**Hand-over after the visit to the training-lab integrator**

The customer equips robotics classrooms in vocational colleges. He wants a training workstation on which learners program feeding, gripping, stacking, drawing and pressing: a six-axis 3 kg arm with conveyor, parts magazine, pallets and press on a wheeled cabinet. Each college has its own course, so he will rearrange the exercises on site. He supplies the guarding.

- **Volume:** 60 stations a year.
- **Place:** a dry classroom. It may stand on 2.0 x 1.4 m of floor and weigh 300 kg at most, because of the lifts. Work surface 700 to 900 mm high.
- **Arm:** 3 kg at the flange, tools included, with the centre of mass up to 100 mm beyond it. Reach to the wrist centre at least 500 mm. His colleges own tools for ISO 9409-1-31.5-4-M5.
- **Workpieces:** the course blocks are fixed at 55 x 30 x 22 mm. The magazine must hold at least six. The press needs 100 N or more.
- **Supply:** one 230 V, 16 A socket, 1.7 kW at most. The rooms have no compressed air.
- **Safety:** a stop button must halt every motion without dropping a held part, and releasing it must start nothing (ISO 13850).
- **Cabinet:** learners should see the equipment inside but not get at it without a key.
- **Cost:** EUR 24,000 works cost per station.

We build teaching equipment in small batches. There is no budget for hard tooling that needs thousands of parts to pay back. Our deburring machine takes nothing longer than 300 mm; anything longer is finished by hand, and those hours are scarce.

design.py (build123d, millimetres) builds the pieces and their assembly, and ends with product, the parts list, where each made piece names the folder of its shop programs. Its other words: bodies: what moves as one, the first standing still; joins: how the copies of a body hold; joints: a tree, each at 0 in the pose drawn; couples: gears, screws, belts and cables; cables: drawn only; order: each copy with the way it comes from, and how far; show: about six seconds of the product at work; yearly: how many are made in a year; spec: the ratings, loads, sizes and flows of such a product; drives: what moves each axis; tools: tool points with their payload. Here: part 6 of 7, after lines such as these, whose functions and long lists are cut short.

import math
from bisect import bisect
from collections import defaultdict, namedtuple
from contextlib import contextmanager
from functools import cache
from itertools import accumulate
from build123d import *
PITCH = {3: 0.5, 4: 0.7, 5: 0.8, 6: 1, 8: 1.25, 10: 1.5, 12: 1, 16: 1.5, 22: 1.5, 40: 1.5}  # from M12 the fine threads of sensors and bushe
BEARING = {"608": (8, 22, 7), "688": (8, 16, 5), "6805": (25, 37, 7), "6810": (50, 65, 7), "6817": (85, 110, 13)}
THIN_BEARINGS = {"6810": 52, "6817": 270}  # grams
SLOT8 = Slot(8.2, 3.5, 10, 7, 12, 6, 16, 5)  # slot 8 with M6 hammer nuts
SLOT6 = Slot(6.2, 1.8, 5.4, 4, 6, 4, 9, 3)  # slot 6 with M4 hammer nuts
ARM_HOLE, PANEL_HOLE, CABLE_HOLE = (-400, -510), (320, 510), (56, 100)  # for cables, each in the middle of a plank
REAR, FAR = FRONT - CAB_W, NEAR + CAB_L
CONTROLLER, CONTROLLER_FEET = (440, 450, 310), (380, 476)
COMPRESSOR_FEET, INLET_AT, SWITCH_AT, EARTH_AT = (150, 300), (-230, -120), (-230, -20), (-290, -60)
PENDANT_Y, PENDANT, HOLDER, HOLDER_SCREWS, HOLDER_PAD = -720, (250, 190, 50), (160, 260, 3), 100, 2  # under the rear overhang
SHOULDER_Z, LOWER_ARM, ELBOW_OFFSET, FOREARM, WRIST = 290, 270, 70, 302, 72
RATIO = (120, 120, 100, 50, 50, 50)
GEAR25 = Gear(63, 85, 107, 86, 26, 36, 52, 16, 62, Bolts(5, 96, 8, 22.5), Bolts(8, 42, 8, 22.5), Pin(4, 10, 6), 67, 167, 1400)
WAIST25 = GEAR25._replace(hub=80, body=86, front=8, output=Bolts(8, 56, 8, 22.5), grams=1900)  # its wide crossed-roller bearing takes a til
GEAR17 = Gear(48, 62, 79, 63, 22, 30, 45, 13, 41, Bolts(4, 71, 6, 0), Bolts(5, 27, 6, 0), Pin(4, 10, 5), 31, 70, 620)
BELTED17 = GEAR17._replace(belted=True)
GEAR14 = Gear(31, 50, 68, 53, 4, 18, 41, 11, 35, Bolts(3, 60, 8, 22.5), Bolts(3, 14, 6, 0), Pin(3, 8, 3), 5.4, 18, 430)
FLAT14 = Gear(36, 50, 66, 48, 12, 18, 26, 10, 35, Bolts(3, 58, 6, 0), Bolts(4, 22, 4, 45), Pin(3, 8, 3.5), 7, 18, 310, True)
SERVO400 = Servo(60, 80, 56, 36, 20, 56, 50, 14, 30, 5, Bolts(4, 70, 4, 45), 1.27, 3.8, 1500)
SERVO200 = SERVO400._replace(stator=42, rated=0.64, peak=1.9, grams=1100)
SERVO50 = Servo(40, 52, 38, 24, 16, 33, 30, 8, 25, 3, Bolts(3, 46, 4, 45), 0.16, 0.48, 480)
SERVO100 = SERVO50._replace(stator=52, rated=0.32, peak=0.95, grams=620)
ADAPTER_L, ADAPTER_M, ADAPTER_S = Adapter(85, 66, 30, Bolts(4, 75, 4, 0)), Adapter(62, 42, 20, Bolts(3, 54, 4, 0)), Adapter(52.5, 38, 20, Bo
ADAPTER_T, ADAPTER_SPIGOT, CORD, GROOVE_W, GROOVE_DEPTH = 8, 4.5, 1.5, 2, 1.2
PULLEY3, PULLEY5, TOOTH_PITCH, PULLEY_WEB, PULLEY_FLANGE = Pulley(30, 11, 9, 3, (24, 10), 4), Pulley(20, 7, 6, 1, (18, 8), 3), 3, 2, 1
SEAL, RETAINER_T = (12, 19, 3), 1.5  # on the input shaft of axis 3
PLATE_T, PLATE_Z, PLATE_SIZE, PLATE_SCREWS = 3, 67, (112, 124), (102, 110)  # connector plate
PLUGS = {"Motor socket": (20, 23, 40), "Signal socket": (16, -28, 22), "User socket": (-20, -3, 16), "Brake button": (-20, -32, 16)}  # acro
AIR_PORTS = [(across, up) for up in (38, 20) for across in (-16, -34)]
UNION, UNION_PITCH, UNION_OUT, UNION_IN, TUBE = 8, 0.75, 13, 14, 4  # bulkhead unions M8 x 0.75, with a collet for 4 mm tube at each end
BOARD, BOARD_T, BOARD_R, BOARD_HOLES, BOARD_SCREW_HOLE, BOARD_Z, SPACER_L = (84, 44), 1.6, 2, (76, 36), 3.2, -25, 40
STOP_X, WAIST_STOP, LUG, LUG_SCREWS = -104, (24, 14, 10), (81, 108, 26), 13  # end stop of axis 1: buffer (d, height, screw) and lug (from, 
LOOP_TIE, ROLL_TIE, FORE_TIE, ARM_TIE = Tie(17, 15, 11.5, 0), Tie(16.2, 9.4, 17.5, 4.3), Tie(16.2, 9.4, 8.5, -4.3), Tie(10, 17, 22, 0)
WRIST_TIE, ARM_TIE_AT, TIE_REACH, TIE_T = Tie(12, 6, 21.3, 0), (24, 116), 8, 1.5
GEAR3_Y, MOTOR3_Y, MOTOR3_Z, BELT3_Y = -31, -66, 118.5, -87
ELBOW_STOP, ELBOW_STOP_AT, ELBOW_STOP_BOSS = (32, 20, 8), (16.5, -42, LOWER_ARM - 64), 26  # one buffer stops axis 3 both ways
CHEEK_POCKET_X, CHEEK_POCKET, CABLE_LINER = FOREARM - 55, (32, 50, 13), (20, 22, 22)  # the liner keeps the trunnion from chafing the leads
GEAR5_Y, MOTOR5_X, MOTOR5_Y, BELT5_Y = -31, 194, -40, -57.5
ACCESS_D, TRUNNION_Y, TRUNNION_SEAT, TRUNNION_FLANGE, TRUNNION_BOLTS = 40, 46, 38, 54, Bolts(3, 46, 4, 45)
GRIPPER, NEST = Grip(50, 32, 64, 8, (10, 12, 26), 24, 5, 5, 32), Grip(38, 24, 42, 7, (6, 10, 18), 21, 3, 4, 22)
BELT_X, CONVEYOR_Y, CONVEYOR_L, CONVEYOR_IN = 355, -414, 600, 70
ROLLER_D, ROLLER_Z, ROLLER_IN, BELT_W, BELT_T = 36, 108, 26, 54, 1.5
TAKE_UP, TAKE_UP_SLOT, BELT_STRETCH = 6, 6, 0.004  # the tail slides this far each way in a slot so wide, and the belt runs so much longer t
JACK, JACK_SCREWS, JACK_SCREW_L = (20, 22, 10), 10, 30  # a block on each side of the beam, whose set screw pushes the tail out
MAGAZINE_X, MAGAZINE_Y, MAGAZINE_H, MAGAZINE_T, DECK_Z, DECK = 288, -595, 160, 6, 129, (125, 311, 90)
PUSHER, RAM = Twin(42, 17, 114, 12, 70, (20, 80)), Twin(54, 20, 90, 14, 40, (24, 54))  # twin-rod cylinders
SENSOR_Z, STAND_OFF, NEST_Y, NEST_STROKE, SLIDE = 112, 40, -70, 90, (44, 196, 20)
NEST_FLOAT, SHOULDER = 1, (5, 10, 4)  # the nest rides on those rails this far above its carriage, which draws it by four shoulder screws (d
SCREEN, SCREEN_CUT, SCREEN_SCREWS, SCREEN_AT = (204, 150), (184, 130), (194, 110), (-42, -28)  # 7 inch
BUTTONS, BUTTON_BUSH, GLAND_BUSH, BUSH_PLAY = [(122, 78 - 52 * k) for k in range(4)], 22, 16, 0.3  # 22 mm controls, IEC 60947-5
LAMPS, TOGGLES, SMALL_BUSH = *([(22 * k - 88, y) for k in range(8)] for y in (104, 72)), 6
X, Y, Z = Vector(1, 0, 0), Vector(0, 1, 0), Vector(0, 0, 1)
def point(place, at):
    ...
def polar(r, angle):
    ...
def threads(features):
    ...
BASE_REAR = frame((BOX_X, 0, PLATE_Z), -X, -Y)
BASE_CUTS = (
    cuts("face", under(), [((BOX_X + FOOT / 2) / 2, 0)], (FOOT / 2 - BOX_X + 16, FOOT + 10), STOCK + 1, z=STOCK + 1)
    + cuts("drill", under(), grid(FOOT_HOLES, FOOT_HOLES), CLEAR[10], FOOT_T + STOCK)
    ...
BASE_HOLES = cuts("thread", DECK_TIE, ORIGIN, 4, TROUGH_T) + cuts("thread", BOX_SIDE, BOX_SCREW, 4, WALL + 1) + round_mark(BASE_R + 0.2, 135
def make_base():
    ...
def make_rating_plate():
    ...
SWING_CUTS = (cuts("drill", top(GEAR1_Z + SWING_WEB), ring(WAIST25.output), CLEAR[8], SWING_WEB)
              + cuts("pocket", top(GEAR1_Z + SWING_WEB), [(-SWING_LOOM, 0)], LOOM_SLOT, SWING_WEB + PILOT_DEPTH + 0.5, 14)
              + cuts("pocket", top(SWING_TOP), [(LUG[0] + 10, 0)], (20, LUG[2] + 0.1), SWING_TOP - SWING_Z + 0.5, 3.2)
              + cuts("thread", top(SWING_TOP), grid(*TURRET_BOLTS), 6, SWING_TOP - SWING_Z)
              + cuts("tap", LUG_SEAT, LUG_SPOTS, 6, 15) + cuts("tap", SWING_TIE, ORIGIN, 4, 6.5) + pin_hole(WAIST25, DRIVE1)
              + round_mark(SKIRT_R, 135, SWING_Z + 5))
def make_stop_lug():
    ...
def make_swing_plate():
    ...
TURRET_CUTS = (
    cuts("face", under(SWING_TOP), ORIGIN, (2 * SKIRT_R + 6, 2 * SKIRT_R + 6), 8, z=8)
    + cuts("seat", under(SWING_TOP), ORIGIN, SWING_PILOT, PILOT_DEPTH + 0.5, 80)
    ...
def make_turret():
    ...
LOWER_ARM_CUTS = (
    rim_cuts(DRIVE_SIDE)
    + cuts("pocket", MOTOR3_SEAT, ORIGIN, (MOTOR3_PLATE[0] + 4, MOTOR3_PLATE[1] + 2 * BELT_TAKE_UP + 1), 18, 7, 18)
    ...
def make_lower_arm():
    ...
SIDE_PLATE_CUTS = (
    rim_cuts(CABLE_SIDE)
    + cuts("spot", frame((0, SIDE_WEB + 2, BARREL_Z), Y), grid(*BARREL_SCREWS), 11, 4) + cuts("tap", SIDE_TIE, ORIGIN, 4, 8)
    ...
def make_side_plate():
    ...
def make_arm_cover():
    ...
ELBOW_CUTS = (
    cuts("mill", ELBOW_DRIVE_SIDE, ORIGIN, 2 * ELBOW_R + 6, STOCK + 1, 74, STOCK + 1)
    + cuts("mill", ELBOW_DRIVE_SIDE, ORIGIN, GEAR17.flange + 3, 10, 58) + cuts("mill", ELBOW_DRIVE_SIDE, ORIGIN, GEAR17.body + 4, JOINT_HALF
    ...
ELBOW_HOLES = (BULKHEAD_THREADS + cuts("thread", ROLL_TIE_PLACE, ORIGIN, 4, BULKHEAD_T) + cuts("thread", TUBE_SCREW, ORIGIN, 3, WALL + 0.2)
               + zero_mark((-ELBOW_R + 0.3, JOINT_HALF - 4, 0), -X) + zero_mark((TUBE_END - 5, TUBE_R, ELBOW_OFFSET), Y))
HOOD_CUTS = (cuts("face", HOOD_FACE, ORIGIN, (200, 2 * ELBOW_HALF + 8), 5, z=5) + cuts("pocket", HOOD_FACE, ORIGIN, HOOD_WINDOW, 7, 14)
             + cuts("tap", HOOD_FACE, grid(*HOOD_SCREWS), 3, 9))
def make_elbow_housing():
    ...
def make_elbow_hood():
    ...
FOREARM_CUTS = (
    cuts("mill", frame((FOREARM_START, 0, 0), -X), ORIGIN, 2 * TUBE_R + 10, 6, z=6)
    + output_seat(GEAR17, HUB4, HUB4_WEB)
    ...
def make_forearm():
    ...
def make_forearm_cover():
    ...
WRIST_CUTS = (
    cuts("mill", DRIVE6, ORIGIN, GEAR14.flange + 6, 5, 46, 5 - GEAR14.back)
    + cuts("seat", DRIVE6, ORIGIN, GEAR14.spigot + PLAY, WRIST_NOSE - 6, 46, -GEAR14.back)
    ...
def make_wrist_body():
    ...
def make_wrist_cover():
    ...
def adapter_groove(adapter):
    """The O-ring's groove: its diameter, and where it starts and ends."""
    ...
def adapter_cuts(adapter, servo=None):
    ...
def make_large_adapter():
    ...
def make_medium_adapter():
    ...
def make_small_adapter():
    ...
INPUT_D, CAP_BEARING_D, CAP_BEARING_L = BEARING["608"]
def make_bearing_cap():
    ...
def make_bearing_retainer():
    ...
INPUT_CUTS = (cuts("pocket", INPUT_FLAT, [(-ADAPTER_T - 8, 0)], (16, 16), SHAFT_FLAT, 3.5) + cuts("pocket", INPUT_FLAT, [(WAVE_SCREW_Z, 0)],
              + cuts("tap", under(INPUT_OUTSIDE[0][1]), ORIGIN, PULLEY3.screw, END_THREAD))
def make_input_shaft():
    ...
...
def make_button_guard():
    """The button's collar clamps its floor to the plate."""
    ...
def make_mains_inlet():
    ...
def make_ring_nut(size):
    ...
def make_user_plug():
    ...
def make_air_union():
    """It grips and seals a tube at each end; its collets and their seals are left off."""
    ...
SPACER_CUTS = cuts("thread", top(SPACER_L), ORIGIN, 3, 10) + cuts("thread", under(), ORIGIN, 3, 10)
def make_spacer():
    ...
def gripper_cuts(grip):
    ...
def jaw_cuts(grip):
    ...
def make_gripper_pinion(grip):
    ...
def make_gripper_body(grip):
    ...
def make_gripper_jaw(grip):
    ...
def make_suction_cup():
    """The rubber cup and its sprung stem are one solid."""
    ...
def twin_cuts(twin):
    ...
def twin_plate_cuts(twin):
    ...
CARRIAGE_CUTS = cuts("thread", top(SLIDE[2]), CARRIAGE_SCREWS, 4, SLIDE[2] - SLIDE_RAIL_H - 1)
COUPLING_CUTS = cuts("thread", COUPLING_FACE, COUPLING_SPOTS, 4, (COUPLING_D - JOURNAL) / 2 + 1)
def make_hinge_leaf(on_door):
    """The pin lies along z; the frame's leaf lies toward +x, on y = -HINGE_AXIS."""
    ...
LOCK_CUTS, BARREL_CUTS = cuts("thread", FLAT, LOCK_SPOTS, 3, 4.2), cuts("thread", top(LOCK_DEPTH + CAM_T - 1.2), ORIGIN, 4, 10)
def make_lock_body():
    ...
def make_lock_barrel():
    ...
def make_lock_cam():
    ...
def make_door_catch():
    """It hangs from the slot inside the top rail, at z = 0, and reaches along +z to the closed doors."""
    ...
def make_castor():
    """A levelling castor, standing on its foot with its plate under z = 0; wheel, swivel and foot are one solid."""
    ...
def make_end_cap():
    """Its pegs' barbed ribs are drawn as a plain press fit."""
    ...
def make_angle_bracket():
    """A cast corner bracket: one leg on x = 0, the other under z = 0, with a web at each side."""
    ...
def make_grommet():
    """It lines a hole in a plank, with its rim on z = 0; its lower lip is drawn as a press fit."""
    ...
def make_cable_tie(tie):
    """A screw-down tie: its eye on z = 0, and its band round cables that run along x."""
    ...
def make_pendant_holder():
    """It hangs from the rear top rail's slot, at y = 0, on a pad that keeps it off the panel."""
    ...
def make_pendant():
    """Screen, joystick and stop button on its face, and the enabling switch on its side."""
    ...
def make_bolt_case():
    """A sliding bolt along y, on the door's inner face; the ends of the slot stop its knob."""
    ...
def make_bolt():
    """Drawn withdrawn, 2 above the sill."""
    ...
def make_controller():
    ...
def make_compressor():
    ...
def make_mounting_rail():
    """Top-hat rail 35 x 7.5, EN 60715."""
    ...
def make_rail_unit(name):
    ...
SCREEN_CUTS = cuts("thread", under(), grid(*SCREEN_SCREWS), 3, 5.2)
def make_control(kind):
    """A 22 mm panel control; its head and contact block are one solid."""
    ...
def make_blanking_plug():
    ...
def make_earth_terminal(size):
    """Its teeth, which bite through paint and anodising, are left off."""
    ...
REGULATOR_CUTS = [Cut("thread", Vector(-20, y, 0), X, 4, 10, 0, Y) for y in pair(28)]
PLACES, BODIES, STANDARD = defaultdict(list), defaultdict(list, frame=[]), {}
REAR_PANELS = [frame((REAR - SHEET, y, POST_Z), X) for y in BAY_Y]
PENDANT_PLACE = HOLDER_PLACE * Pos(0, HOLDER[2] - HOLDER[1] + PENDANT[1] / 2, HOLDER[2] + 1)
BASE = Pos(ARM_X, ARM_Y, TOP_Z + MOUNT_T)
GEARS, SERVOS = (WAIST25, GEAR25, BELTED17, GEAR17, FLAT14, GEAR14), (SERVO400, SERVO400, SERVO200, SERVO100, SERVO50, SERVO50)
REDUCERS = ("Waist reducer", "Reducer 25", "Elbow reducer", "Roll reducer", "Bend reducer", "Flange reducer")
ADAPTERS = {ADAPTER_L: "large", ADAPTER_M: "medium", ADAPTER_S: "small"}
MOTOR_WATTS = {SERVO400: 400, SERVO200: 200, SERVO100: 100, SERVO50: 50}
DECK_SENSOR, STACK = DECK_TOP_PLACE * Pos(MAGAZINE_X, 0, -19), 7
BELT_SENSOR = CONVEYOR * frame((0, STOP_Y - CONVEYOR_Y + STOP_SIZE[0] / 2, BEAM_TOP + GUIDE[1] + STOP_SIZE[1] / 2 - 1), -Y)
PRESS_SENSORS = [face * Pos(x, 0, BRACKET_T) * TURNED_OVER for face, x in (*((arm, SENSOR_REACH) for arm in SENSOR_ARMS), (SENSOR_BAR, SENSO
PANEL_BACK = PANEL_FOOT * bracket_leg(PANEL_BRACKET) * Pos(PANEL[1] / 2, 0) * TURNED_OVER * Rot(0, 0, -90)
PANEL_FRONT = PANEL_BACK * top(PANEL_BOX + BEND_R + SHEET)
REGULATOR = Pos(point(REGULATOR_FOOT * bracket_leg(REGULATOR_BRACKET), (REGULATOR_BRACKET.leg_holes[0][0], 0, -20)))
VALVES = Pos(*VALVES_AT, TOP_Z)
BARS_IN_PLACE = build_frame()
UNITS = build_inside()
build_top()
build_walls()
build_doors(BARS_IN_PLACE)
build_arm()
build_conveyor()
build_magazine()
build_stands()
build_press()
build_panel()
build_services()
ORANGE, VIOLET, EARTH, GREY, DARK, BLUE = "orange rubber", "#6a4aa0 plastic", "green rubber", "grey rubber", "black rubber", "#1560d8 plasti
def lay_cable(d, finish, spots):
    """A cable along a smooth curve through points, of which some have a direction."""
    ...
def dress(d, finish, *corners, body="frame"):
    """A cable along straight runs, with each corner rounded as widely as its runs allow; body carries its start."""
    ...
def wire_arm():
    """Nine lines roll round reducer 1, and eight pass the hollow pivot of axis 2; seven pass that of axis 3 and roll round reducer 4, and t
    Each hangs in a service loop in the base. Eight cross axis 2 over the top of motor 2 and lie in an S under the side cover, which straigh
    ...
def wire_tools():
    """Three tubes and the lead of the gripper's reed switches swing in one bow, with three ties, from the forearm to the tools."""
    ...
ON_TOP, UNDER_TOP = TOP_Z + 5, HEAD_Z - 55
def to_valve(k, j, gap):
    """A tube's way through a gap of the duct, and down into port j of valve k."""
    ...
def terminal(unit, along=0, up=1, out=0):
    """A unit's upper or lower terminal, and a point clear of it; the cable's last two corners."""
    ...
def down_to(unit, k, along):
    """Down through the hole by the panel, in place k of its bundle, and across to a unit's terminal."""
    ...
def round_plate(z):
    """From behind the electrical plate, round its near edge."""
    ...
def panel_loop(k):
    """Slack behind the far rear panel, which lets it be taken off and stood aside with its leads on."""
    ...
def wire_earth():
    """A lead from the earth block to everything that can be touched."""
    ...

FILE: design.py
def wire_station():
    for k, (d, (across, up, _)) in enumerate(zip((14, 9, 6), PLUGS.values())):  # controller to the arm's base
        start, plug, x = point(UNITS["Controller"], (CONTROLLER[0] / 2 + 20, 50 + 60 * k, 90)), BASE * BASE_REAR * Pos(across, up), ARM_HOLE[0] - 14 + 15 * k
        dress(d, DARK, start, start + X * 90, (200, ARM_HOLE[1], UNDER_TOP - 60), (x, ARM_HOLE[1] - 30, UNDER_TOP - 60), (x, ARM_HOLE[1] - 30, ON_TOP + 60), (x - 130, -330, ON_TOP + 10),
              point(plug, (0, 0, 170 - 15 * k)), point(plug, (0, 0, 37)))
    for k, (across, up) in enumerate(AIR_PORTS[:3]):  # the arm's air
        port = BASE * BASE_REAR * Pos(across, up)
        dress(TUBE, BLUE, *(point(port, p) for p in ((0, 0, PLATE_T + UNION_OUT), (0, 0, 50 + 8 * k), (-30, -up - 40, 90 + 6 * k))), (-430 + 6 * k, 100, ON_TOP), (-330, 345 + 6 * k, ON_TOP), *to_valve(k // 2, k % 2, 1 + k))
    for j in range(2):
        dress(TUBE, BLUE, (150 + 35 * j, MAGAZINE_Y + 12, 926), (150 + 35 * j, MAGAZINE_Y + 12, 955), (106, MAGAZINE_Y + 60, 945), (100 + 5 * j, -500, ON_TOP), (84 + 5 * j, 290, ON_TOP), *to_valve(2, j, 15 + j))  # pusher
        dress(TUBE, BLUE, (318 + 24 * j, 160, 1187), (318 + 24 * j, 160, 1225), (306 + 6 * j, 232, 1215), (306 + 6 * j, 235, 980), (310, 310 + 6 * j, 950), (300, 335 + 6 * j, ON_TOP), *to_valve(3, j, 18 + j))  # ram
        dress(TUBE, BLUE, (352, 30 + 170 * j, 936), (378, 30 + 170 * j, 938), (370, 97 + 6 * j, 985), (370, 97 + 6 * j, 915), (370, 97 + 6 * j, 840), (330, 150 + 6 * j, ON_TOP), (250, 200 + 6 * j, ON_TOP), *to_valve(4, j, 21 + j))  # slide
        dress(TUBE, BLUE, (349, 64 + 12 * j, 980), (382, 56 + 10 * j, 984), (380, 56 + 10 * j, 1022), (374, 97 + 6 * j, 1022), (374, 97 + 6 * j, 925), (374, 97 + 6 * j, 835), (440, 110 + 6 * j, 835), (380, 190 + 6 * j, ON_TOP), (260, 205 + 6 * j, ON_TOP),
              *to_valve(5, j, 24 + j), body="nest")
    gland, behind = PANEL_BACK * Pos(*PANEL_GLAND), lambda spot, *depths: [point(PANEL_FRONT, (*spot, -depth)) for depth in depths]
    panel_leads = (("Safety relay", 17, 0, behind(BUTTONS[3], 40, 59)), ("PLC", 18, 36, behind((SCREEN_AT[0], SCREEN_AT[1] + 20), 34, 56)), ("PLC", 19, 72, behind(TOGGLES[0], BUSH_L, 50)),
                   ("Safety relay", 15, -6, behind(BUTTONS[2], 40, 54)))  # stop button; screen, start and mode; lamps and toggles; reset
    for j, (unit, slot, along, start) in enumerate(panel_leads):
        dress(4, DARK, *start, *(point(gland, (*polar(2.9, 90 * j), z)) for z in (28, -8, -50)), (400, 600 + 9 * j, 812), *down_to(unit, slot, along))
    for k, spot in enumerate(BUTTONS[:2]):
        dress(3, DARK, *behind(spot, 40, 54), *behind((SCREEN_AT[0] + 70, SCREEN_AT[1] + 50 - 12 * k), 54, 34))
    for row in (LAMPS + TOGGLES[-1:], TOGGLES):  # a loom along the terminals of each row
        lay_cable(2, DARK, [("frame", *behind(spot, BUSH_L + 1)) for spot in row])
    dress(5, DARK, (215, -688, 860), (215, -688, 812), (226, -644, ON_TOP + 6), (292, -644, ON_TOP), (292, -500, ON_TOP), (292, -170, ON_TOP), (258, -20, ON_TOP), (258, 300, ON_TOP), (296, 400, ON_TOP + 3), *down_to("Stepper driver", 0, 0))
    leads = ([(285, -45, ON_TOP), (264, 0, ON_TOP), (264, 300, ON_TOP), (302, 400, ON_TOP)], [(236, 170, 930), (262, 230, ON_TOP + 6), (308, 400, ON_TOP)], [(424, 190, 930), (410, 330, ON_TOP)], [(342, 340, 980), (335, 390, ON_TOP)],
             [(298, -500, ON_TOP), (298, -170, ON_TOP), (269, 0, ON_TOP), (269, 300, ON_TOP), (314, 400, ON_TOP)])
    for k, (sensor, lead) in enumerate(zip((BELT_SENSOR, *PRESS_SENSORS, DECK_SENSOR), leads)):
        dress(3, DARK, point(sensor, (0, 0, -42)), point(sensor, (0, 0, -68)), *lead, *down_to("PLC", k + 1, -78 + 10 * k))
    through_press = [(372, 100, 925), (372, 100, 830), (400, 330, ON_TOP)]
    switches = (("frame", [(136, MAGAZINE_Y + 20, 917), (110, MAGAZINE_Y + 20, 917), (94, -500, ON_TOP), (78, 290, ON_TOP), (280, 380, ON_TOP)]),
                ("frame", [(304, 160, 1187), (304, 160, 1215), (298, 232, 1205), (298, 235, 980), (302, 310, 950), (322, 380, ON_TOP)]),
                ("frame", [(352, 24, 936), (385, 24, 940), (372, 100, 975), *through_press]), ("nest", [(349, 70, 990), (386, 62, 994), (384, 62, 1030), (372, 100, 1030), *through_press]))
    for k, (body, lead) in enumerate(switches):  # the reed switches of pusher, ram, slide and nest
        dress(3, DARK, *lead, *down_to("PLC", k + 6, -28 + 10 * k), body=body)
    dress(6, DARK, (8, 600, 805), (80, 600, 805), (170, 515, 835), (262, 500, 835), *down_to("PLC", 12, 18))  # valve coils
    dress(4, DARK, point(VALVES, (50, 42, 27)), point(VALVES, (120, 42, 27)), (170, 530, 843), (262, 515, 843), *down_to("Safety relay", 16, 6))  # dump valve
    dress(8, BLUE, point(UNITS["Compressor"], (0, 70, 260)), (335, 420, 470), (480, 400, 560), (490, 560, 330), (480, 680, 350), (470, 660, 600), (330, 546, UNDER_TOP - 30), (310, 546, 850),
          (170, 545, 860), (110, 490, ON_TOP), (-250, 490, ON_TOP), (-340, 410, ON_TOP + 20), point(REGULATOR, (0, -130, 0)), point(REGULATOR, (0, -62, 0)))
    dress(8, BLUE, point(REGULATOR, (0, 40, 0)), point(REGULATOR, (0, 90, 0)), (-210, 600, 805), point(VALVES, (-68, 0, 25)))
    (pendant, inlet), switch = (point(place, (*INLET_AT, BUSH_L)) for place in REAR_PANELS), point(REAR_PANELS[1], (*SWITCH_AT, 40))
    rear = [point(UNITS["Controller"], (x, CONTROLLER[1] / 2 + y, 120)) for x in (-170, -90, -50) for y in (70, 0)]
    dress(9, DARK, inlet, inlet + X * 90, switch + X * 64, switch)
    dress(9, DARK, switch, switch + Vector(90, 0, 30), *panel_loop(2)[1:], *round_plate(420), *terminal("Breaker", up=-1))
    dress(9, DARK, *terminal("Breaker", -10)[::-1], *round_plate(655)[::-1], (-275, -100, 560), *rear[:2])
    dress(7, DARK, *terminal("Breaker")[::-1], (330, 130, 640), (300, 120, 312), (275, 190, 312), point(UNITS["Compressor"], (-60, -85, 172)))
    for d, source, load in ((5, ("Breaker", 8), ("Power supply", 14)), (5, ("Power supply", 0, -1), ("PLC", -65, -1)), (5, ("PLC", 65, -1), ("Safety relay", -6, -1)), (5, ("Safety relay", 6, -1), ("Stepper driver", 0, -1))):
        dress(d, DARK, *terminal(*source)[::-1], *terminal(*load))
    dress(7, DARK, *terminal("Safety relay", 0, -1, 25)[::-1], (250, 150, 425), *round_plate(370)[::-1], *rear[2:4])  # stop chain
    dress(7, GREY, *terminal("PLC", -20, -1)[::-1], (250, 110, 400), *round_plate(350)[::-1], *rear[4:])  # inputs and outputs between PLC and controller
    dress(4, GREY, *terminal("PLC", 40, -1, -20)[::-1], *terminal("Stepper driver", -8, -1, -20))  # step, direction and enable
    dress(4, GREY, *terminal("Safety relay", -6, -1, -10)[::-1], *terminal("PLC", 52, -1, -10))  # the relay's signal contact, and the switched 24 V for valves 3 to 5
    dress(8, DARK, pendant, pendant + X * 70, (-440, -690, 160), (-420, -420, 160), (-400, -420, 310), point(UNITS["Controller"], (-290, -150, 170)), point(UNITS["Controller"], (-CONTROLLER[0] / 2, -150, 170)))
    cord = point(PENDANT_PLACE, (-PENDANT[0] / 2, -60, PENDANT[2] / 2))
    dress(8, DARK, cord, cord + Y * 70, (REAR - 50, cord.Y + 60, 170), (REAR - 85, pendant.Y - 40, 170), (REAR - 85, pendant.Y, pendant.Z), point(REAR_PANELS[0], (*INLET_AT, -37)))


wire_arm()
wire_tools()
wire_earth()
wire_station()

# ================================================================ materials and ratings
WHITE, SILVER, BLACK = "#e9e7de paint", "aluminium", "black plastic"
ALLOY, PROFILE, CASTING, STEEL_SHEET, ACETAL = "aluminium 6061-T6", "aluminium 6063-T6", "aluminium A356", "steel DC01", "acetal (POM)"
PIECES = {}


def made(material, finish, **features):
    for key, cut in features.items():
        PIECES[key.replace("_", " ").capitalize()] = {"folder": key, "material": material, "finish": finish, **({"threads": threads(cut)} if threads(cut) else {})}


def bought(name, what, finish, grams=None, features=(), **more):
    PIECES[name] = {"bought": what, "finish": finish, **({"grams": grams} if grams else {}), **({"threads": threads(features)} if threads(features) else {}), **more}


made(CASTING, WHITE, base=BASE_CUTS + BASE_HOLES, turret=TURRET_CUTS, lower_arm=LOWER_ARM_CUTS, side_plate=SIDE_PLATE_CUTS, elbow_housing=ELBOW_CUTS + HOOD_CUTS + ELBOW_HOLES, forearm=FOREARM_CUTS, wrist_body=WRIST_CUTS)
made("PA12", WHITE, arm_cover=(), elbow_hood=(), forearm_cover=(), wrist_cover=())
made(ALLOY, WHITE, swing_plate=SWING_CUTS, connector_plate=CONNECTOR_CUTS)
made(ALLOY, SILVER, large_adapter=adapter_cuts(ADAPTER_L, SERVO400), medium_adapter=adapter_cuts(ADAPTER_M, SERVO100), small_adapter=adapter_cuts(ADAPTER_S, SERVO50),
     bearing_cap=(), roll_hub=())
made("steel C45", "blackened steel", input_shaft=INPUT_CUTS, trunnion=(), tool_flange=FLANGE_CUTS)
made("steel C45", WHITE, stop_lug=())
made("mild steel S235", "zinc steel", elbow_motor_plate=MOTOR3_CUTS, wrist_motor_plate=MOTOR5_CUTS, mounting_plate=MOUNT_CUTS, bearing_retainer=())
made("FR4", "green plastic", encoder_board=())
made(PROFILE, SILVER, **{name.lower().replace(" ", "_"): cut for name, (_, cut) in BARS.items()}, plank=PLANK_CUTS, rear_plank=REAR_PLANK_CUTS, arm_cable_plank=PLANK_CUTS, panel_cable_plank=PLANK_CUTS, conveyor_beam=BEAM_CUTS, column=COLUMN_CUTS)
made(PROFILE, "black paint", panel_arm=())
made(ALLOY, "black paint", pointer=())
made("PVC", BLACK, **{name.lower().replace(" ", "_"): () for name in STRIPS})
made(ACETAL, BLACK, edge_trim=(), long_guide=guide_cuts(0), short_guide=guide_cuts(1), end_stop=END_STOP_CUTS, puck=())
made(ACETAL, "white plastic", work_block=(), peg=(), pusher=(), punch=(), anvil=ANVIL_CUTS)
made(ACETAL, "#d8c34a plastic", finger_pad=())
made(STEEL_SHEET, "#b4bfb0 paint", end_panel=(), rear_panel=(), floor_tray=())
made(STEEL_SHEET, "zinc steel", electrical_plate=())
made(STEEL_SHEET, "#1d2120 paint", door=(), lock_door=())
made(STEEL_SHEET, "#e4dfd0 paint", panel_box=(), panel_lid=())
made("mild steel S235", "#1d2120 paint", panel_bracket=())
made("mild steel S235", "#e4dfd0 paint", regulator_bracket=())
made("acrylic", "#0a4f86 plastic", window=())
made(ALLOY, SILVER, castor_plate=CASTOR_CUTS, stand_leg=LEG_CUTS, foot_bar=FOOT_CUTS, pallet=(), shape_plate=(), block_plate=(), drawing_plate=(), press_plate=PRESS_CUTS,
     left_conveyor_leg=(), right_conveyor_leg=(), left_tail_leg=(), right_tail_leg=(), jack_block=JACK_CUTS,
     conveyor_foot=CONVEYOR_FOOT_CUTS, head_roller=(), tail_roller=(), stepper_bracket=STEPPER_CUTS, deck_leg=DECK_LEG_CUTS, short_foot=SHORT_FOOT_CUTS,
     magazine_deck=DECK_CUTS, magazine_side=MAGAZINE_SIDE_CUTS, magazine_face=(), head_plate=(), sensor_arm=SENSOR_ARM_CUTS, sensor_bar=SENSOR_BAR_CUTS, nest_plate=(), nest_jaw=(),
     nest_seat=SEAT_CUTS, rating_plate=(), tool_plate=TOOL_CUTS, cup_bracket=CUP_CUTS, finger=FINGER_CUTS)
PIECES.update(STANDARD)

for name, gear, ratio, size, wave in zip(REDUCERS, GEARS, RATIO, ("25, wide bearing", "25", "17", "17", "14, flat, with input shaft", "14"), ((), (), WAVE_CUTS, (), BEND_SHAFT_CUTS, ())):
    what = f"strain wave reducer size {size}, {ratio}:1, {gear.rated} N m, with crossed-roller bearing and seal"
    shares = {FLAT14: (0.42, 0.17, 0.23, 0.02, 0.14), WAIST25: (0.44, 0.14, 0.29, 0.02, 0.11)}.get(gear, (0.42, 0.2, 0.22, 0.04, 0.12))
    for part, share, features in zip(("bearing case", "circular spline", "output ring", "flexspline", "wave generator"), shares, ((), spline_cuts(gear), output_cuts(gear), (), wave)):
        bought(f"{name} {part}", what, "blackened steel" if gear is GEAR14 else "steel", round(share * gear.grams), features)
for part, grams in (("outer", 2.5), ("inner", 1.2)):
    bought(f"Bend reducer {part} ring", PIECES["Bend reducer flexspline"]["bought"], "steel", grams)
for servo, watts in MOTOR_WATTS.items():
    what = f"AC servo motor 200 V {watts} W, {servo.rated} N m, 6000 rpm, with oil seal, 24 V brake and absolute encoder"
    for part, share, finish in (("stator", 0.52, "black paint"), ("rotor", 0.18, "steel"), ("brake", 0.24, "blackened steel"), ("encoder", 0.06, "red plastic")):
        bought(f"Motor {watts} W {part}", what, finish, round(share * servo.grams), shaft_end_cuts(servo) * (part == "rotor"))
PIECES["Motor 400 W side-entry encoder"] = dict(PIECES["Motor 400 W encoder"])
for name, (bore, d, width) in BEARING.items():
    for part, share in (("outer", 0.68), ("inner", 0.32)):
        stock = name not in THIN_BEARINGS
        bought(f"Bearing {name} {part} ring", f"BEARING {name}" if stock else f"ball bearing {name}-2RS, {bore} x {d} x {width}", "steel", None if stock else round(share * THIN_BEARINGS[name]))
for pulley, bore in ((PULLEY3, SERVO200.shaft), (PULLEY5, SERVO50.shaft)):
    what = f"timing pulley HTD 3M, {pulley.teeth} teeth, one flange"
    bought(f"Pulley {pulley.teeth} teeth with hub", f"{what}, hub, bore {bore}", SILVER, None, pulley_cuts(pulley, bore), material=ALLOY)
    bought(f"Pulley {pulley.teeth} teeth with D-bore", f"{what}, stepped D-bore {INPUT_D}", SILVER, material=ALLOY)
bought("Shaft seal", "radial shaft seal {} x {} x {}".format(*SEAL), "black rubber", 1, material="rubber NBR")
for name, stop, finish, grams in (("Waist buffer", WAIST_STOP, "black rubber", 14), ("Elbow buffer", ELBOW_STOP, "#e9e5d6 rubber", 28)):
    bought(name, "polyurethane buffer {} x {} on a steel sleeve for M{}".format(*stop), finish, grams)
bought("Elbow belt", "timing belt HTD 393-3M-9", "black rubber", 9, material="rubber CR")
bought("Wrist belt", "timing belt HTD 276-3M-6", "black rubber", 4, material="rubber CR")
BELT_L = (2 * (CONVEYOR_L - 2 * ROLLER_IN) + math.pi * ROLLER_D) / (1 + BELT_STRETCH)
bought("Conveyor belt", f"endless polyurethane conveyor belt with a polyester ply, {BELT_W} x {BELT_T}, {BELT_L:.0f} long", "#2f7fc4 plastic", 120, material="TPU")
for adapter, size in ADAPTERS.items():
    bought(f"O-ring {size}", f"ORING {adapter_groove(adapter)[0]:g}x{CORD}", "black rubber", material="rubber NBR")
for slot in (SLOT8, SLOT6):
    bought(f"Slot nut M{slot.screw}", f"hammer nut M{slot.screw} for slot {slot.mouth:.0f}", "zinc steel", None, through_thread(slot.screw, slot.nut_t), material="mild steel S235")
for name, grip, what, grams in (("Gripper", GRIPPER, "parallel gripper air cylinder 20 mm, rack and pinion, 10 mm stroke, with reed switches", 290), ("Nest gripper", NEST, "parallel gripper air cylinder 16 mm, rack and pinion, 6 mm stroke, with reed switches", 110)):
    bought(f"{name} body", what, SILVER, round(0.8 * grams), gripper_cuts(grip))
    bought(f"{name} jaw", what, "steel", round(0.07 * grams), jaw_cuts(grip))
    bought(f"{name} pinion", what, "steel", material="steel C45")
for name, twin in (("Pusher", PUSHER), ("Ram", RAM)):
    what = f"twin-rod air cylinder {twin.bore} x {twin.stroke}, with two reed switches"
    bought(f"{name} cylinder", what, SILVER, 200, twin_cuts(twin))
    bought(f"{name} rods", what, "steel", 70, twin_plate_cuts(twin))
# Controller, compressor, valves and cylinders are drawn without their ports, fittings, throttles and terminals
for name, what, finish, grams in (
        ("Breaker", "circuit breaker with earth-leakage trip 230 V 16 A", "white plastic", 220), ("Power supply", "power supply 230 V to 24 V 5 A, short-circuit proof", SILVER, 600),
        ("PLC", "programmable controller 24 V 10 W, 48 inputs, 32 transistor outputs, two of them for pulses", "dark grey plastic", 600), ("Safety relay", "two-channel safety relay 24 V 3 W with monitored manual reset, four safety contacts and a signal contact", "yellow plastic", 190),
        ("Stepper driver", "stepper driver 24 V 4 A with 24 V step, direction and enable inputs", BLACK, 280), ("Mounting rail", "top-hat rail 35 x 7.5", "zinc steel", 190),
        ("Controller", "robot controller 230 V 1.2 kW with six servo drives, safety board and 24 V input and output board", "dark grey paint", 28500), ("Compressor", "oil-free compressor 230 V 300 W with 4 litre tank, pressure switch and relief valve", "dark grey paint", 9000),
        ("Duct", "slotted wiring duct 40 x 40", "light grey plastic", 110), ("Duct lid", "wiring duct lid 40", "light grey plastic", 50),
        ("Valve bank", "bank of six five-port solenoid valves 24 V 1 W with vacuum ejector: 1, 2 and 6 bistable; 3 to 5 spring-centred, venting both ports, behind a soft-start dump valve", "light grey plastic", 1050),
        ("End cap", "end cap for 40 x 40 profile", BLACK, 6), ("Column cap", "end cap for 20 x 20 profile", BLACK, 1), ("Tube tie", "cable tie 3.6", BLACK, 0.3),
        ("Teach pendant", "teach pendant 24 V 12 W with stop button and three-position enabling switch", "dark grey plastic", 1000), ("Pendant holder", "wall holder for the teach pendant", BLACK, 190),
        ("Earth block", "earth terminal block for top-hat rail, 16 ways", "green plastic", 110), ("Small earth terminal", "serrated earth ring terminal M4", "brass", 2),
        ("Angle bracket", "cast corner bracket 40", SILVER, 35), ("Small angle bracket", "cast corner bracket 20 x 28", "black paint", 9), ("Stand-off", f"spacer sleeve 10 x 4.5 x {STAND_OFF}", SILVER, 7),
        ("Button guard", "guard ring for a 16 mm push button", "yellow plastic", 3),
        ("Bolt case", "sliding bolt 40 mm with friction spring", "zinc steel", 40), ("Bolt", "sliding bolt 40 mm with friction spring", "zinc steel", 12),
        ("Cable tie", "screw-down cable tie 4.8", BLACK, 1), ("Low cable tie", "screw-down cable tie 4.8, short", BLACK, 1),
        ("Wrist cable tie", "screw-down cable tie 4.8 on a 16 mm stand-off", BLACK, 2), ("Cable liner", "polymer sleeve bush {} x {} x {}".format(*CABLE_LINER), BLACK, 2),
        ("Stand-off cable tie", "screw-down cable tie 4.8 on a 12 mm stand-off", BLACK, 2), ("Tall cable tie", "screw-down cable tie 4.8 on a 10 mm stand-off", BLACK, 2),
        ("Castor", "levelling castor, 50 mm wheel, 250 kg", "#ece6d2 paint", 700), ("Door catch", "double magnetic door catch", BLACK, 60),
        ("Hinge frame leaf", "profile hinge 48 x 58 with opening stop", "black paint", 35), ("Hinge door leaf", "profile hinge 48 x 58 with opening stop", "black paint", 30),
        ("Lock cam", "lock cam 80 mm with square hole", "zinc steel", 30), ("Earth terminal", "serrated earth ring terminal M6", "brass", 3),
        ("Stepper", "stepper motor NEMA 23, 24 V 3 A, 1.3 N m", "black paint", 800), ("Stepper rotor", "stepper motor NEMA 23, 24 V 3 A, 1.3 N m", "steel", 250),
        ("Slide", "rodless air cylinder slide 10 x 90, with two reed switches", SILVER, 170)):
    bought(name, what, finish, grams)
for name, what, finish, grams, bush in (
        ("Start button", "22 mm push button 24 V", "chrome", 50, BUTTON_BUSH), ("Mode selector", "22 mm selector switch 24 V", BLACK, 45, BUTTON_BUSH),
        ("Reset switch", "22 mm spring-return selector switch 24 V with one normally open contact", BLACK, 45, BUTTON_BUSH),
        ("Emergency stop", "22 mm emergency stop switch 24 V with two normally closed contacts", "red plastic", 70, BUTTON_BUSH), ("Cable gland", "cable gland M16", BLACK, 8, GLAND_BUSH),
        ("Main switch", "22 mm main switch, two poles, 230 V 20 A, for a padlock", "red plastic", 90, BUTTON_BUSH), ("Blanking plug", "22 mm blanking plug", BLACK, 6, BUTTON_BUSH),
        ("Signal lamp", "6 mm LED indicator 24 V", "chrome", 3, SMALL_BUSH), ("Toggle switch", "miniature toggle switch 24 V", "chrome", 4, SMALL_BUSH),
        ("Motor socket", "keyed motor connector, shell 28, 20 poles, 250 V 13 A", SILVER, 160, 40), ("Signal socket", "keyed signal connector M23, 19 poles", SILVER, 50, 22),
        ("Mains inlet", "mains inlet socket 230 V 16 A with earth", "blue plastic", 22, BUTTON_BUSH), ("User socket", "keyed user connector, 10 poles", SILVER, 30, 16), ("Brake button", "brake release push button 24 V 3 A", BLACK, 12, 16)):
    bought(name, what, finish, grams, threads=male(bush, 0, -8 if name == "Cable gland" else -BUSH_L))
    bought(f"Ring nut M{bush}", f"ring nut M{bush} x {PITCH[bush]}", "nickel", None, through_thread(bush, RING_NUT_T), material="brass C360")
bought("Ring nut M12", "ring nut M12 x 1", BLACK, None, through_thread(12, RING_NUT_T), material="PA6")
bought("Grommet", f"cable grommet for a {CABLE_HOLE[0]} x {CABLE_HOLE[1]} hole", "black rubber", 18, material="rubber EPDM")
bought("Touch screen", "7-inch touch panel 24 V 6 W", "#3d4440 plastic", 600, SCREEN_CUTS)
bought("Lock", "flush quarter-turn cam lock", "chrome", 110, LOCK_CUTS)
bought("Lock barrel", PIECES["Lock"]["bought"], "chrome", 18, BARREL_CUTS)
bought("Slide carriage", PIECES["Slide"]["bought"], SILVER, 70, CARRIAGE_CUTS)
bought("Regulator", "filter regulator G1/8 with gauge and shut-off valve", "black paint", 320, REGULATOR_CUTS)

bought("Spacer", f"hexagon spacer M3 x {SPACER_L}", "brass", 8, SPACER_CUTS)
bought("Coupling", "flexible coupling 8 to 8 with set screws", SILVER, 18, COUPLING_CUTS)
bought("Shoulder screw", "shoulder screw {} x {}, thread M{}".format(*SHOULDER), "stainless steel", 4, threads=male(SHOULDER[2], 0, -SHOULDER_THREAD))
bought("Access plug", f"blanking plug for a {ACCESS_D} mm hole", "light grey rubber", 6, material="rubber EPDM")
bought("Buffer", "rubber buffer 16 x 14 with M5 stud", "black rubber", 6, threads=male(5, 0, -8))
bought("Air union", f"bulkhead union for {TUBE} mm tube, M{UNION} x {UNION_PITCH}", "nickel", 6, threads=male(UNION, 0, -11, UNION_PITCH))
bought("User plug", "user connector, 10 poles, M12 x 1 bush, with its plug", "nickel", 45, threads=male(12, 0, -10))
bought("Sensor", "optical sensor M12, 24 V", BLACK, 25, threads=male(12, 0, 18))
bought("Suction cup", "suction cup 17 mm on a sprung M8 stem", "dark grey plastic", 25, threads=male(8, 0, -24))
bought("Clinch stud", "STUD M3x10", "#1d2120 paint")
bought("Earth stud", f"STUD M{EARTH_STUD}x10", "zinc steel")
bought("Clinch nut", "CLINCH M3", "zinc steel")
for size in ("3x8", "4x10", "5x10", "6x12"):
    bought(f"Dowel {size}", f"ISO2338 {size}", "steel")


if __name__ == "__main__":
    assembly = Compound(children=[
        *[place * make_sill() for place in PLACES["Sill"]],  # Sill
        *[place * make_floor_rail() for place in PLACES["Floor rail"]],  # Floor rail
        *[place * make_button_screw(8, 20) for place in PLACES["Button screw M8x20"]],  # Button screw M8x20
        *[place * make_post() for place in PLACES["Post"]],  # Post
        *[place * make_top_side_rail() for place in PLACES["Top side rail"]],  # Top side rail
        *[place * make_cross_member() for place in PLACES["Cross member"]],  # Cross member
        *[place * make_top_end_rail() for place in PLACES["Top end rail"]],  # Top end rail
        *[place * make_end_cap() for place in PLACES["End cap"]],  # End cap
        *[place * make_slot_nut(SLOT8) for place in PLACES["Slot nut M6"]],  # Slot nut M6
        *[place * make_castor_plate() for place in PLACES["Castor plate"]],  # Castor plate
        *[place * make_cap_screw(6, 25) for place in PLACES["Cap screw M6x25"]],  # Cap screw M6x25
        *[place * make_castor() for place in PLACES["Castor"]],  # Castor
        *[place * make_cap_screw(6, 16) for place in PLACES["Cap screw M6x16"]],  # Cap screw M6x16
        *[place * make_door_catch() for place in PLACES["Door catch"]],  # Door catch
        *[place * make_button_screw(6, 16) for place in PLACES["Button screw M6x16"]],  # Button screw M6x16
        *[place * make_earth_terminal(6) for place in PLACES["Earth terminal"]],  # Earth terminal
        *[place * make_button_screw(6, 10) for place in PLACES["Button screw M6x10"]],  # Button screw M6x10
        *[place * make_floor_tray() for place in PLACES["Floor tray"]],  # Floor tray
        *[place * make_stud(EARTH_STUD) for place in PLACES["Earth stud"]],  # Earth stud
        *[place * make_earth_terminal(EARTH_STUD) for place in PLACES["Small earth terminal"]],  # Small earth terminal
        *[place * make_nut(4) for place in PLACES["Nut M4"]],  # Nut M4
        *[place * make_button_screw(6, 12) for place in PLACES["Button screw M6x12"]],  # Button screw M6x12
        *[place * make_controller() for place in PLACES["Controller"]],  # Controller
        *[place * make_nut(6) for place in PLACES["Nut M6"]],  # Nut M6
        *[place * make_compressor() for place in PLACES["Compressor"]],  # Compressor
        *[place * make_electrical_plate() for place in PLACES["Electrical plate"]],  # Electrical plate
        *[place * make_mounting_rail() for place in PLACES["Mounting rail"]],  # Mounting rail
        *[place * make_button_screw(4, 8) for place in PLACES["Button screw M4x8"]],  # Button screw M4x8
        *[place * make_rail_unit("Earth block") for place in PLACES["Earth block"]],  # Earth block
        *[place * make_rail_unit("Breaker") for place in PLACES["Breaker"]],  # Breaker
        *[place * make_rail_unit("Power supply") for place in PLACES["Power supply"]],  # Power supply
        *[place * make_rail_unit("PLC") for place in PLACES["PLC"]],  # PLC
        *[place * make_rail_unit("Safety relay") for place in PLACES["Safety relay"]],  # Safety relay
        *[place * make_rail_unit("Stepper driver") for place in PLACES["Stepper driver"]],  # Stepper driver
        *[place * make_rear_plank() for place in PLACES["Rear plank"]],  # Rear plank
        *[place * make_plank() for place in PLACES["Plank"]],  # Plank
        *[place * make_arm_cable_plank() for place in PLACES["Arm cable plank"]],  # Arm cable plank
        *[place * make_panel_cable_plank() for place in PLACES["Panel cable plank"]],  # Panel cable plank
        *[place * make_grommet() for place in PLACES["Grommet"]],  # Grommet
        *[place * make_cap_screw(6, 35) for place in PLACES["Cap screw M6x35"]],  # Cap screw M6x35
        *[place * make_angle_bracket() for place in PLACES["Angle bracket"]],  # Angle bracket
        *[place * make_edge_trim() for place in PLACES["Edge trim"]],  # Edge trim
        *[place * make_button_screw(4, 10) for place in PLACES["Button screw M4x10"]],  # Button screw M4x10
        *[place * make_end_panel() for place in PLACES["End panel"]],  # End panel
        *[place * make_rear_panel() for place in PLACES["Rear panel"]],  # Rear panel
        *[place * make_socket("Signal socket") for place in PLACES["Signal socket"]],  # Signal socket
        *[place * make_ring_nut(22) for place in PLACES["Ring nut M22"]],  # Ring nut M22
        *[place * make_blanking_plug() for place in PLACES["Blanking plug"]],  # Blanking plug
        *[place * make_mains_inlet() for place in PLACES["Mains inlet"]],  # Mains inlet
        *[place * make_control("main") for place in PLACES["Main switch"]],  # Main switch
        *[place * make_pendant_holder() for place in PLACES["Pendant holder"]],  # Pendant holder
        *[place * make_pendant() for place in PLACES["Teach pendant"]],  # Teach pendant
        *[place * make_lock_door() for place in PLACES["Lock door"]],  # Lock door
        *[place * make_stud(3) for place in PLACES["Clinch stud"]],  # Clinch stud
        *[place * make_window() for place in PLACES["Window"]],  # Window
        *[place * make_nut(3) for place in PLACES["Nut M3"]],  # Nut M3
        *[place * make_hinge_leaf(True) for place in PLACES["Hinge door leaf"]],  # Hinge door leaf
        *[place * make_hinge_leaf(False) for place in PLACES["Hinge frame leaf"]],  # Hinge frame leaf
        *[place * make_lock_body() for place in PLACES["Lock"]],  # Lock
        *[place * make_lock_barrel() for place in PLACES["Lock barrel"]],  # Lock barrel
        *[place * make_button_screw(3, 5) for place in PLACES["Button screw M3x5"]],  # Button screw M3x5
        *[place * make_lock_cam() for place in PLACES["Lock cam"]],  # Lock cam
        *[place * make_door() for place in PLACES["Door"]],  # Door
        *[place * make_bolt_case() for place in PLACES["Bolt case"]],  # Bolt case
        *[place * make_bolt() for place in PLACES["Bolt"]],  # Bolt
        *[place * make_sill_strip() for place in PLACES["Sill strip"]],  # Sill strip
        *[place * make_side_rail_strip() for place in PLACES["Side rail strip"]],  # Side rail strip
        *[place * make_end_rail_strip() for place in PLACES["End rail strip"]],  # End rail strip
        *[place * make_floor_rail_strip() for place in PLACES["Floor rail strip"]],  # Floor rail strip
        *[place * make_post_strip() for place in PLACES["Post strip"]],  # Post strip
        *[place * make_hinge_strip() for place in PLACES["Hinge strip"]],  # Hinge strip
        *[place * make_short_strip() for place in PLACES["Short strip"]],  # Short strip
        *[place * make_mounting_plate() for place in PLACES["Mounting plate"]],  # Mounting plate
        *[place * make_cap_screw(6, 22) for place in PLACES["Cap screw M6x22"]],  # Cap screw M6x22
        *[place * make_dowel(6, 12) for place in PLACES["Dowel 6x12"]],  # Dowel 6x12
        *[place * make_base() for place in PLACES["Base"]],  # Base
        *[place * make_rating_plate() for place in PLACES["Rating plate"]],  # Rating plate
        *[place * make_button_screw(4, 6) for place in PLACES["Button screw M4x6"]],  # Button screw M4x6
        *[place * make_cap_screw(10, 25) for place in PLACES["Cap screw M10x25"]],  # Cap screw M10x25
        *[place * make_stop_buffer(WAIST_STOP) for place in PLACES["Waist buffer"]],  # Waist buffer
        *[place * make_cap_screw(10, 30) for place in PLACES["Cap screw M10x30"]],  # Cap screw M10x30
        *[place * make_cable_tie(LOOP_TIE) for place in PLACES["Cable tie"]],  # Cable tie
        *[place * make_bearing_case(WAIST25) for place in PLACES["Waist reducer bearing case"]],  # Waist reducer bearing case
        *[place * make_circular_spline(WAIST25) for place in PLACES["Waist reducer circular spline"]],  # Waist reducer circular spline
        *[place * make_output_ring(WAIST25) for place in PLACES["Waist reducer output ring"]],  # Waist reducer output ring
        *[place * make_flexspline(WAIST25) for place in PLACES["Waist reducer flexspline"]],  # Waist reducer flexspline
        *[place * make_dowel(4, 10) for place in PLACES["Dowel 4x10"]],  # Dowel 4x10
        *[place * make_large_adapter() for place in PLACES["Large adapter"]],  # Large adapter
        *[place * make_o_ring(ADAPTER_L) for place in PLACES["O-ring large"]],  # O-ring large
        *[place * make_servo_stator(SERVO400) for place in PLACES["Motor 400 W stator"]],  # Motor 400 W stator
        *[place * make_servo_rotor(SERVO400) for place in PLACES["Motor 400 W rotor"]],  # Motor 400 W rotor
        *[place * make_servo_brake(SERVO400) for place in PLACES["Motor 400 W brake"]],  # Motor 400 W brake
        *[place * make_servo_encoder(SERVO400) for place in PLACES["Motor 400 W encoder"]],  # Motor 400 W encoder
        *[place * make_servo_encoder(SERVO400, True) for place in PLACES["Motor 400 W side-entry encoder"]],  # Motor 400 W side-entry encoder
        *[place * make_cap_screw(4, 12) for place in PLACES["Cap screw M4x12"]],  # Cap screw M4x12
        *[place * make_wave_generator(WAIST25, SERVO400) for place in PLACES["Waist reducer wave generator"]],  # Waist reducer wave generator
        *[place * make_cap_screw(5, 10) for place in PLACES["Cap screw M5x10"]],  # Cap screw M5x10
        *[place * make_cap_screw(4, 16) for place in PLACES["Cap screw M4x16"]],  # Cap screw M4x16
        *[place * make_cap_screw(5, 40) for place in PLACES["Cap screw M5x40"]],  # Cap screw M5x40
        *[place * make_connector_plate() for place in PLACES["Connector plate"]],  # Connector plate
        *[place * make_button_guard() for place in PLACES["Button guard"]],  # Button guard
        *[place * make_socket("Motor socket") for place in PLACES["Motor socket"]],  # Motor socket
        *[place * make_ring_nut(40) for place in PLACES["Ring nut M40"]],  # Ring nut M40
        *[place * make_socket("User socket") for place in PLACES["User socket"]],  # User socket
        *[place * make_ring_nut(16) for place in PLACES["Ring nut M16"]],  # Ring nut M16
        *[place * make_socket("Brake button") for place in PLACES["Brake button"]],  # Brake button
        *[place * make_air_union() for place in PLACES["Air union"]],  # Air union
        *[place * make_spacer() for place in PLACES["Spacer"]],  # Spacer
        *[place * make_button_screw(3, 8) for place in PLACES["Button screw M3x8"]],  # Button screw M3x8
        *[place * make_encoder_board() for place in PLACES["Encoder board"]],  # Encoder board
        *[place * make_cap_screw(3, 8) for place in PLACES["Cap screw M3x8"]],  # Cap screw M3x8
        *[place * make_swing_plate() for place in PLACES["Swing plate"]],  # Swing plate
        *[place * make_cap_screw(8, 20) for place in PLACES["Cap screw M8x20"]],  # Cap screw M8x20
        *[place * make_stop_lug() for place in PLACES["Stop lug"]],  # Stop lug
        *[place * make_cap_screw(6, 40) for place in PLACES["Cap screw M6x40"]],  # Cap screw M6x40
        *[place * make_turret() for place in PLACES["Turret"]],  # Turret
        *[place * make_cap_screw(6, 20) for place in PLACES["Cap screw M6x20"]],  # Cap screw M6x20
        *[place * make_buffer() for place in PLACES["Buffer"]],  # Buffer
        *[place * make_bearing_case(GEAR25) for place in PLACES["Reducer 25 bearing case"]],  # Reducer 25 bearing case
        *[place * make_circular_spline(GEAR25) for place in PLACES["Reducer 25 circular spline"]],  # Reducer 25 circular spline
        *[place * make_output_ring(GEAR25) for place in PLACES["Reducer 25 output ring"]],  # Reducer 25 output ring
        *[place * make_flexspline(GEAR25) for place in PLACES["Reducer 25 flexspline"]],  # Reducer 25 flexspline
        *[place * make_wave_generator(GEAR25, SERVO400) for place in PLACES["Reducer 25 wave generator"]],  # Reducer 25 wave generator
        *[place * make_cap_screw(5, 20) for place in PLACES["Cap screw M5x20"]],  # Cap screw M5x20
        *[place * make_lower_arm() for place in PLACES["Lower arm"]],  # Lower arm
        *[place * make_bearing_case(BELTED17) for place in PLACES["Elbow reducer bearing case"]],  # Elbow reducer bearing case
        *[place * make_circular_spline(BELTED17) for place in PLACES["Elbow reducer circular spline"]],  # Elbow reducer circular spline
        *[place * make_output_ring(BELTED17) for place in PLACES["Elbow reducer output ring"]],  # Elbow reducer output ring
        *[place * make_flexspline(BELTED17) for place in PLACES["Elbow reducer flexspline"]],  # Elbow reducer flexspline
        *[place * make_bearing_ring("688", True) for place in PLACES["Bearing 688 outer ring"]],  # Bearing 688 outer ring
        *[place * make_bearing_ring("688", False) for place in PLACES["Bearing 688 inner ring"]],  # Bearing 688 inner ring
        *[place * make_bearing_cap() for place in PLACES["Bearing cap"]],  # Bearing cap
        *[place * make_o_ring(ADAPTER_M) for place in PLACES["O-ring medium"]],  # O-ring medium
        *[place * make_shaft_seal() for place in PLACES["Shaft seal"]],  # Shaft seal
        *[place * make_input_shaft() for place in PLACES["Input shaft"]],  # Input shaft
        *[place * make_bearing_ring("608", True) for place in PLACES["Bearing 608 outer ring"]],  # Bearing 608 outer ring
        *[place * make_bearing_ring("608", False) for place in PLACES["Bearing 608 inner ring"]],  # Bearing 608 inner ring
        *[place * make_elbow_wave_generator() for place in PLACES["Elbow reducer wave generator"]],  # Elbow reducer wave generator
        *[place * make_set_screw(4, 5) for place in PLACES["Set screw M4x5"]],  # Set screw M4x5
        *[place * make_bearing_retainer() for place in PLACES["Bearing retainer"]],  # Bearing retainer
        *[place * make_cap_screw(3, 16) for place in PLACES["Cap screw M3x16"]],  # Cap screw M3x16
        *[place * make_stop_buffer(ELBOW_STOP) for place in PLACES["Elbow buffer"]],  # Elbow buffer
        *[place * make_cap_screw(8, 35) for place in PLACES["Cap screw M8x35"]],  # Cap screw M8x35
        *[place * make_elbow_housing() for place in PLACES["Elbow housing"]],  # Elbow housing
        *[place * make_cap_screw(5, 16) for place in PLACES["Cap screw M5x16"]],  # Cap screw M5x16
        *[place * make_dowel(5, 10) for place in PLACES["Dowel 5x10"]],  # Dowel 5x10
        *[place * make_side_plate() for place in PLACES["Side plate"]],  # Side plate
        *[place * make_bearing_ring("6817", True) for place in PLACES["Bearing 6817 outer ring"]],  # Bearing 6817 outer ring
        *[place * make_bearing_ring("6817", False) for place in PLACES["Bearing 6817 inner ring"]],  # Bearing 6817 inner ring
        *[place * make_bearing_ring("6810", True) for place in PLACES["Bearing 6810 outer ring"]],  # Bearing 6810 outer ring
        *[place * make_bearing_ring("6810", False) for place in PLACES["Bearing 6810 inner ring"]],  # Bearing 6810 inner ring
        *[place * make_cap_screw(5, 25) for place in PLACES["Cap screw M5x25"]],  # Cap screw M5x25
        *[place * make_cable_tie(ARM_TIE) for place in PLACES["Tall cable tie"]],  # Tall cable tie
        *[place * make_elbow_motor_plate() for place in PLACES["Elbow motor plate"]],  # Elbow motor plate
        *[place * make_servo_stator(SERVO200) for place in PLACES["Motor 200 W stator"]],  # Motor 200 W stator
        *[place * make_servo_rotor(SERVO200) for place in PLACES["Motor 200 W rotor"]],  # Motor 200 W rotor
        *[place * make_servo_brake(SERVO200) for place in PLACES["Motor 200 W brake"]],  # Motor 200 W brake
        *[place * make_servo_encoder(SERVO200) for place in PLACES["Motor 200 W encoder"]],  # Motor 200 W encoder
        *[place * make_cap_screw(4, 10) for place in PLACES["Cap screw M4x10"]],  # Cap screw M4x10
        *[place * make_motor_pulley(PULLEY3, SERVO200.shaft) for place in PLACES["Pulley 30 teeth with hub"]],  # Pulley 30 teeth with hub
        *[place * make_belt(pulley_d(PULLEY3), LOWER_ARM - MOTOR3_Z, PULLEY3.belt, 1.3) for place in PLACES["Elbow belt"]],  # Elbow belt
        *[place * make_driven_pulley(PULLEY3) for place in PLACES["Pulley 30 teeth with D-bore"]],  # Pulley 30 teeth with D-bore
        *[place * make_arm_cover() for place in PLACES["Arm cover"]],  # Arm cover
        *[place * make_cap_screw(3, 10) for place in PLACES["Cap screw M3x10"]],  # Cap screw M3x10
        *[place * make_bearing_case(GEAR17) for place in PLACES["Roll reducer bearing case"]],  # Roll reducer bearing case
        *[place * make_circular_spline(GEAR17) for place in PLACES["Roll reducer circular spline"]],  # Roll reducer circular spline
        *[place * make_output_ring(GEAR17) for place in PLACES["Roll reducer output ring"]],  # Roll reducer output ring
        *[place * make_flexspline(GEAR17) for place in PLACES["Roll reducer flexspline"]],  # Roll reducer flexspline
        *[place * make_medium_adapter() for place in PLACES["Medium adapter"]],  # Medium adapter
        *[place * make_servo_stator(SERVO100) for place in PLACES["Motor 100 W stator"]],  # Motor 100 W stator
        *[place * make_servo_rotor(SERVO100) for place in PLACES["Motor 100 W rotor"]],  # Motor 100 W rotor
        *[place * make_servo_brake(SERVO100) for place in PLACES["Motor 100 W brake"]],  # Motor 100 W brake
        *[place * make_servo_encoder(SERVO100) for place in PLACES["Motor 100 W encoder"]],  # Motor 100 W encoder
        *[place * make_cap_screw(3, 12) for place in PLACES["Cap screw M3x12"]],  # Cap screw M3x12
        *[place * make_wave_generator(GEAR17, SERVO100) for place in PLACES["Roll reducer wave generator"]],  # Roll reducer wave generator
        *[place * make_cable_tie(ROLL_TIE) for place in PLACES["Stand-off cable tie"]],  # Stand-off cable tie
        *[place * make_elbow_hood() for place in PLACES["Elbow hood"]],  # Elbow hood
        *[place * make_roll_hub() for place in PLACES["Roll hub"]],  # Roll hub
        *[place * make_forearm() for place in PLACES["Forearm"]],  # Forearm
        *[place * make_cable_tie(FORE_TIE) for place in PLACES["Low cable tie"]],  # Low cable tie
        *[place * make_cap_screw(5, 45) for place in PLACES["Cap screw M5x45"]],  # Cap screw M5x45
        *[place * make_access_plug() for place in PLACES["Access plug"]],  # Access plug
        *[place * make_wrist_body() for place in PLACES["Wrist body"]],  # Wrist body
        *[place * make_bearing_ring("688", True) for place in PLACES["Bend reducer outer ring"]],  # Bend reducer outer ring
        *[place * make_bearing_ring("688", False) for place in PLACES["Bend reducer inner ring"]],  # Bend reducer inner ring
        *[place * make_bend_wave_generator() for place in PLACES["Bend reducer wave generator"]],  # Bend reducer wave generator
        *[place * make_bearing_case(FLAT14) for place in PLACES["Bend reducer bearing case"]],  # Bend reducer bearing case
        *[place * make_circular_spline(FLAT14) for place in PLACES["Bend reducer circular spline"]],  # Bend reducer circular spline
        *[place * make_output_ring(FLAT14) for place in PLACES["Bend reducer output ring"]],  # Bend reducer output ring
        *[place * make_flexspline(FLAT14) for place in PLACES["Bend reducer flexspline"]],  # Bend reducer flexspline
        *[place * make_dowel(3, 8) for place in PLACES["Dowel 3x8"]],  # Dowel 3x8
        *[place * make_trunnion() for place in PLACES["Trunnion"]],  # Trunnion
        *[place * make_cable_liner() for place in PLACES["Cable liner"]],  # Cable liner
        *[place * make_bearing_ring("6805", True) for place in PLACES["Bearing 6805 outer ring"]],  # Bearing 6805 outer ring
        *[place * make_bearing_ring("6805", False) for place in PLACES["Bearing 6805 inner ring"]],  # Bearing 6805 inner ring
        *[place * make_cable_tie(WRIST_TIE) for place in PLACES["Wrist cable tie"]],  # Wrist cable tie
        *[place * make_wrist_motor_plate() for place in PLACES["Wrist motor plate"]],  # Wrist motor plate
        *[place * make_servo_stator(SERVO50) for place in PLACES["Motor 50 W stator"]],  # Motor 50 W stator
        *[place * make_servo_rotor(SERVO50) for place in PLACES["Motor 50 W rotor"]],  # Motor 50 W rotor
        *[place * make_servo_brake(SERVO50) for place in PLACES["Motor 50 W brake"]],  # Motor 50 W brake
        *[place * make_servo_encoder(SERVO50) for place in PLACES["Motor 50 W encoder"]],  # Motor 50 W encoder
        *[place * make_motor_pulley(PULLEY5, SERVO50.shaft) for place in PLACES["Pulley 20 teeth with hub"]],  # Pulley 20 teeth with hub
        *[place * make_set_screw(3, 5) for place in PLACES["Set screw M3x5"]],  # Set screw M3x5
        *[place * make_belt(pulley_d(PULLEY5), FOREARM - MOTOR5_X, PULLEY5.belt, 1.3) for place in PLACES["Wrist belt"]],  # Wrist belt
        *[place * make_driven_pulley(PULLEY5) for place in PLACES["Pulley 20 teeth with D-bore"]],  # Pulley 20 teeth with D-bore
        *[place * make_button_screw(3, 10) for place in PLACES["Button screw M3x10"]],  # Button screw M3x10
        *[place * make_forearm_cover() for place in PLACES["Forearm cover"]],  # Forearm cover
        *[place * make_user_plug() for place in PLACES["User plug"]],  # User plug
        *[place * make_bearing_case(GEAR14) for place in PLACES["Flange reducer bearing case"]],  # Flange reducer bearing case
        *[place * make_circular_spline(GEAR14) for place in PLACES["Flange reducer circular spline"]],  # Flange reducer circular spline
        *[place * make_output_ring(GEAR14) for place in PLACES["Flange reducer output ring"]],  # Flange reducer output ring
        *[place * make_flexspline(GEAR14) for place in PLACES["Flange reducer flexspline"]],  # Flange reducer flexspline
        *[place * make_small_adapter() for place in PLACES["Small adapter"]],  # Small adapter
        *[place * make_o_ring(ADAPTER_S) for place in PLACES["O-ring small"]],  # O-ring small
        *[place * make_wave_generator(GEAR14, SERVO50) for place in PLACES["Flange reducer wave generator"]],  # Flange reducer wave generator
        *[place * make_cap_screw(3, 20) for place in PLACES["Cap screw M3x20"]],  # Cap screw M3x20
        *[place * make_wrist_cover() for place in PLACES["Wrist cover"]],  # Wrist cover
        *[place * make_tool_flange() for place in PLACES["Tool flange"]],  # Tool flange
        *[place * make_tool_plate() for place in PLACES["Tool plate"]],  # Tool plate
        *[place * make_gripper_body(GRIPPER) for place in PLACES["Gripper body"]],  # Gripper body
        *[place * make_gripper_jaw(GRIPPER) for place in PLACES["Gripper jaw"]],  # Gripper jaw
        *[place * make_gripper_pinion(GRIPPER) for place in PLACES["Gripper pinion"]],  # Gripper pinion
        *[place * make_finger() for place in PLACES["Finger"]],  # Finger
        *[place * make_finger_pad() for place in PLACES["Finger pad"]],  # Finger pad
        *[place * make_sunk_screw(3, 10) for place in PLACES["Sunk screw M3x10"]],  # Sunk screw M3x10
        *[place * make_cap_screw(5, 14) for place in PLACES["Cap screw M5x14"]],  # Cap screw M5x14
        *[place * make_cup_bracket() for place in PLACES["Cup bracket"]],  # Cup bracket
        *[place * make_suction_cup() for place in PLACES["Suction cup"]],  # Suction cup
        *[place * make_conveyor_foot() for place in PLACES["Conveyor foot"]],  # Conveyor foot
        *[place * make_right_conveyor_leg() for place in PLACES["Right conveyor leg"]],  # Right conveyor leg
        *[place * make_left_conveyor_leg() for place in PLACES["Left conveyor leg"]],  # Left conveyor leg
        *[place * make_right_tail_leg() for place in PLACES["Right tail leg"]],  # Right tail leg
        *[place * make_left_tail_leg() for place in PLACES["Left tail leg"]],  # Left tail leg
        *[place * make_jack_block() for place in PLACES["Jack block"]],  # Jack block
        *[place * make_button_screw(4, 20) for place in PLACES["Button screw M4x20"]],  # Button screw M4x20
        *[place * make_set_screw(5, JACK_SCREW_L) for place in PLACES["Set screw M5x30"]],  # Set screw M5x30
        *[place * make_conveyor_beam() for place in PLACES["Conveyor beam"]],  # Conveyor beam
        *[place * make_head_roller() for place in PLACES["Head roller"]],  # Head roller
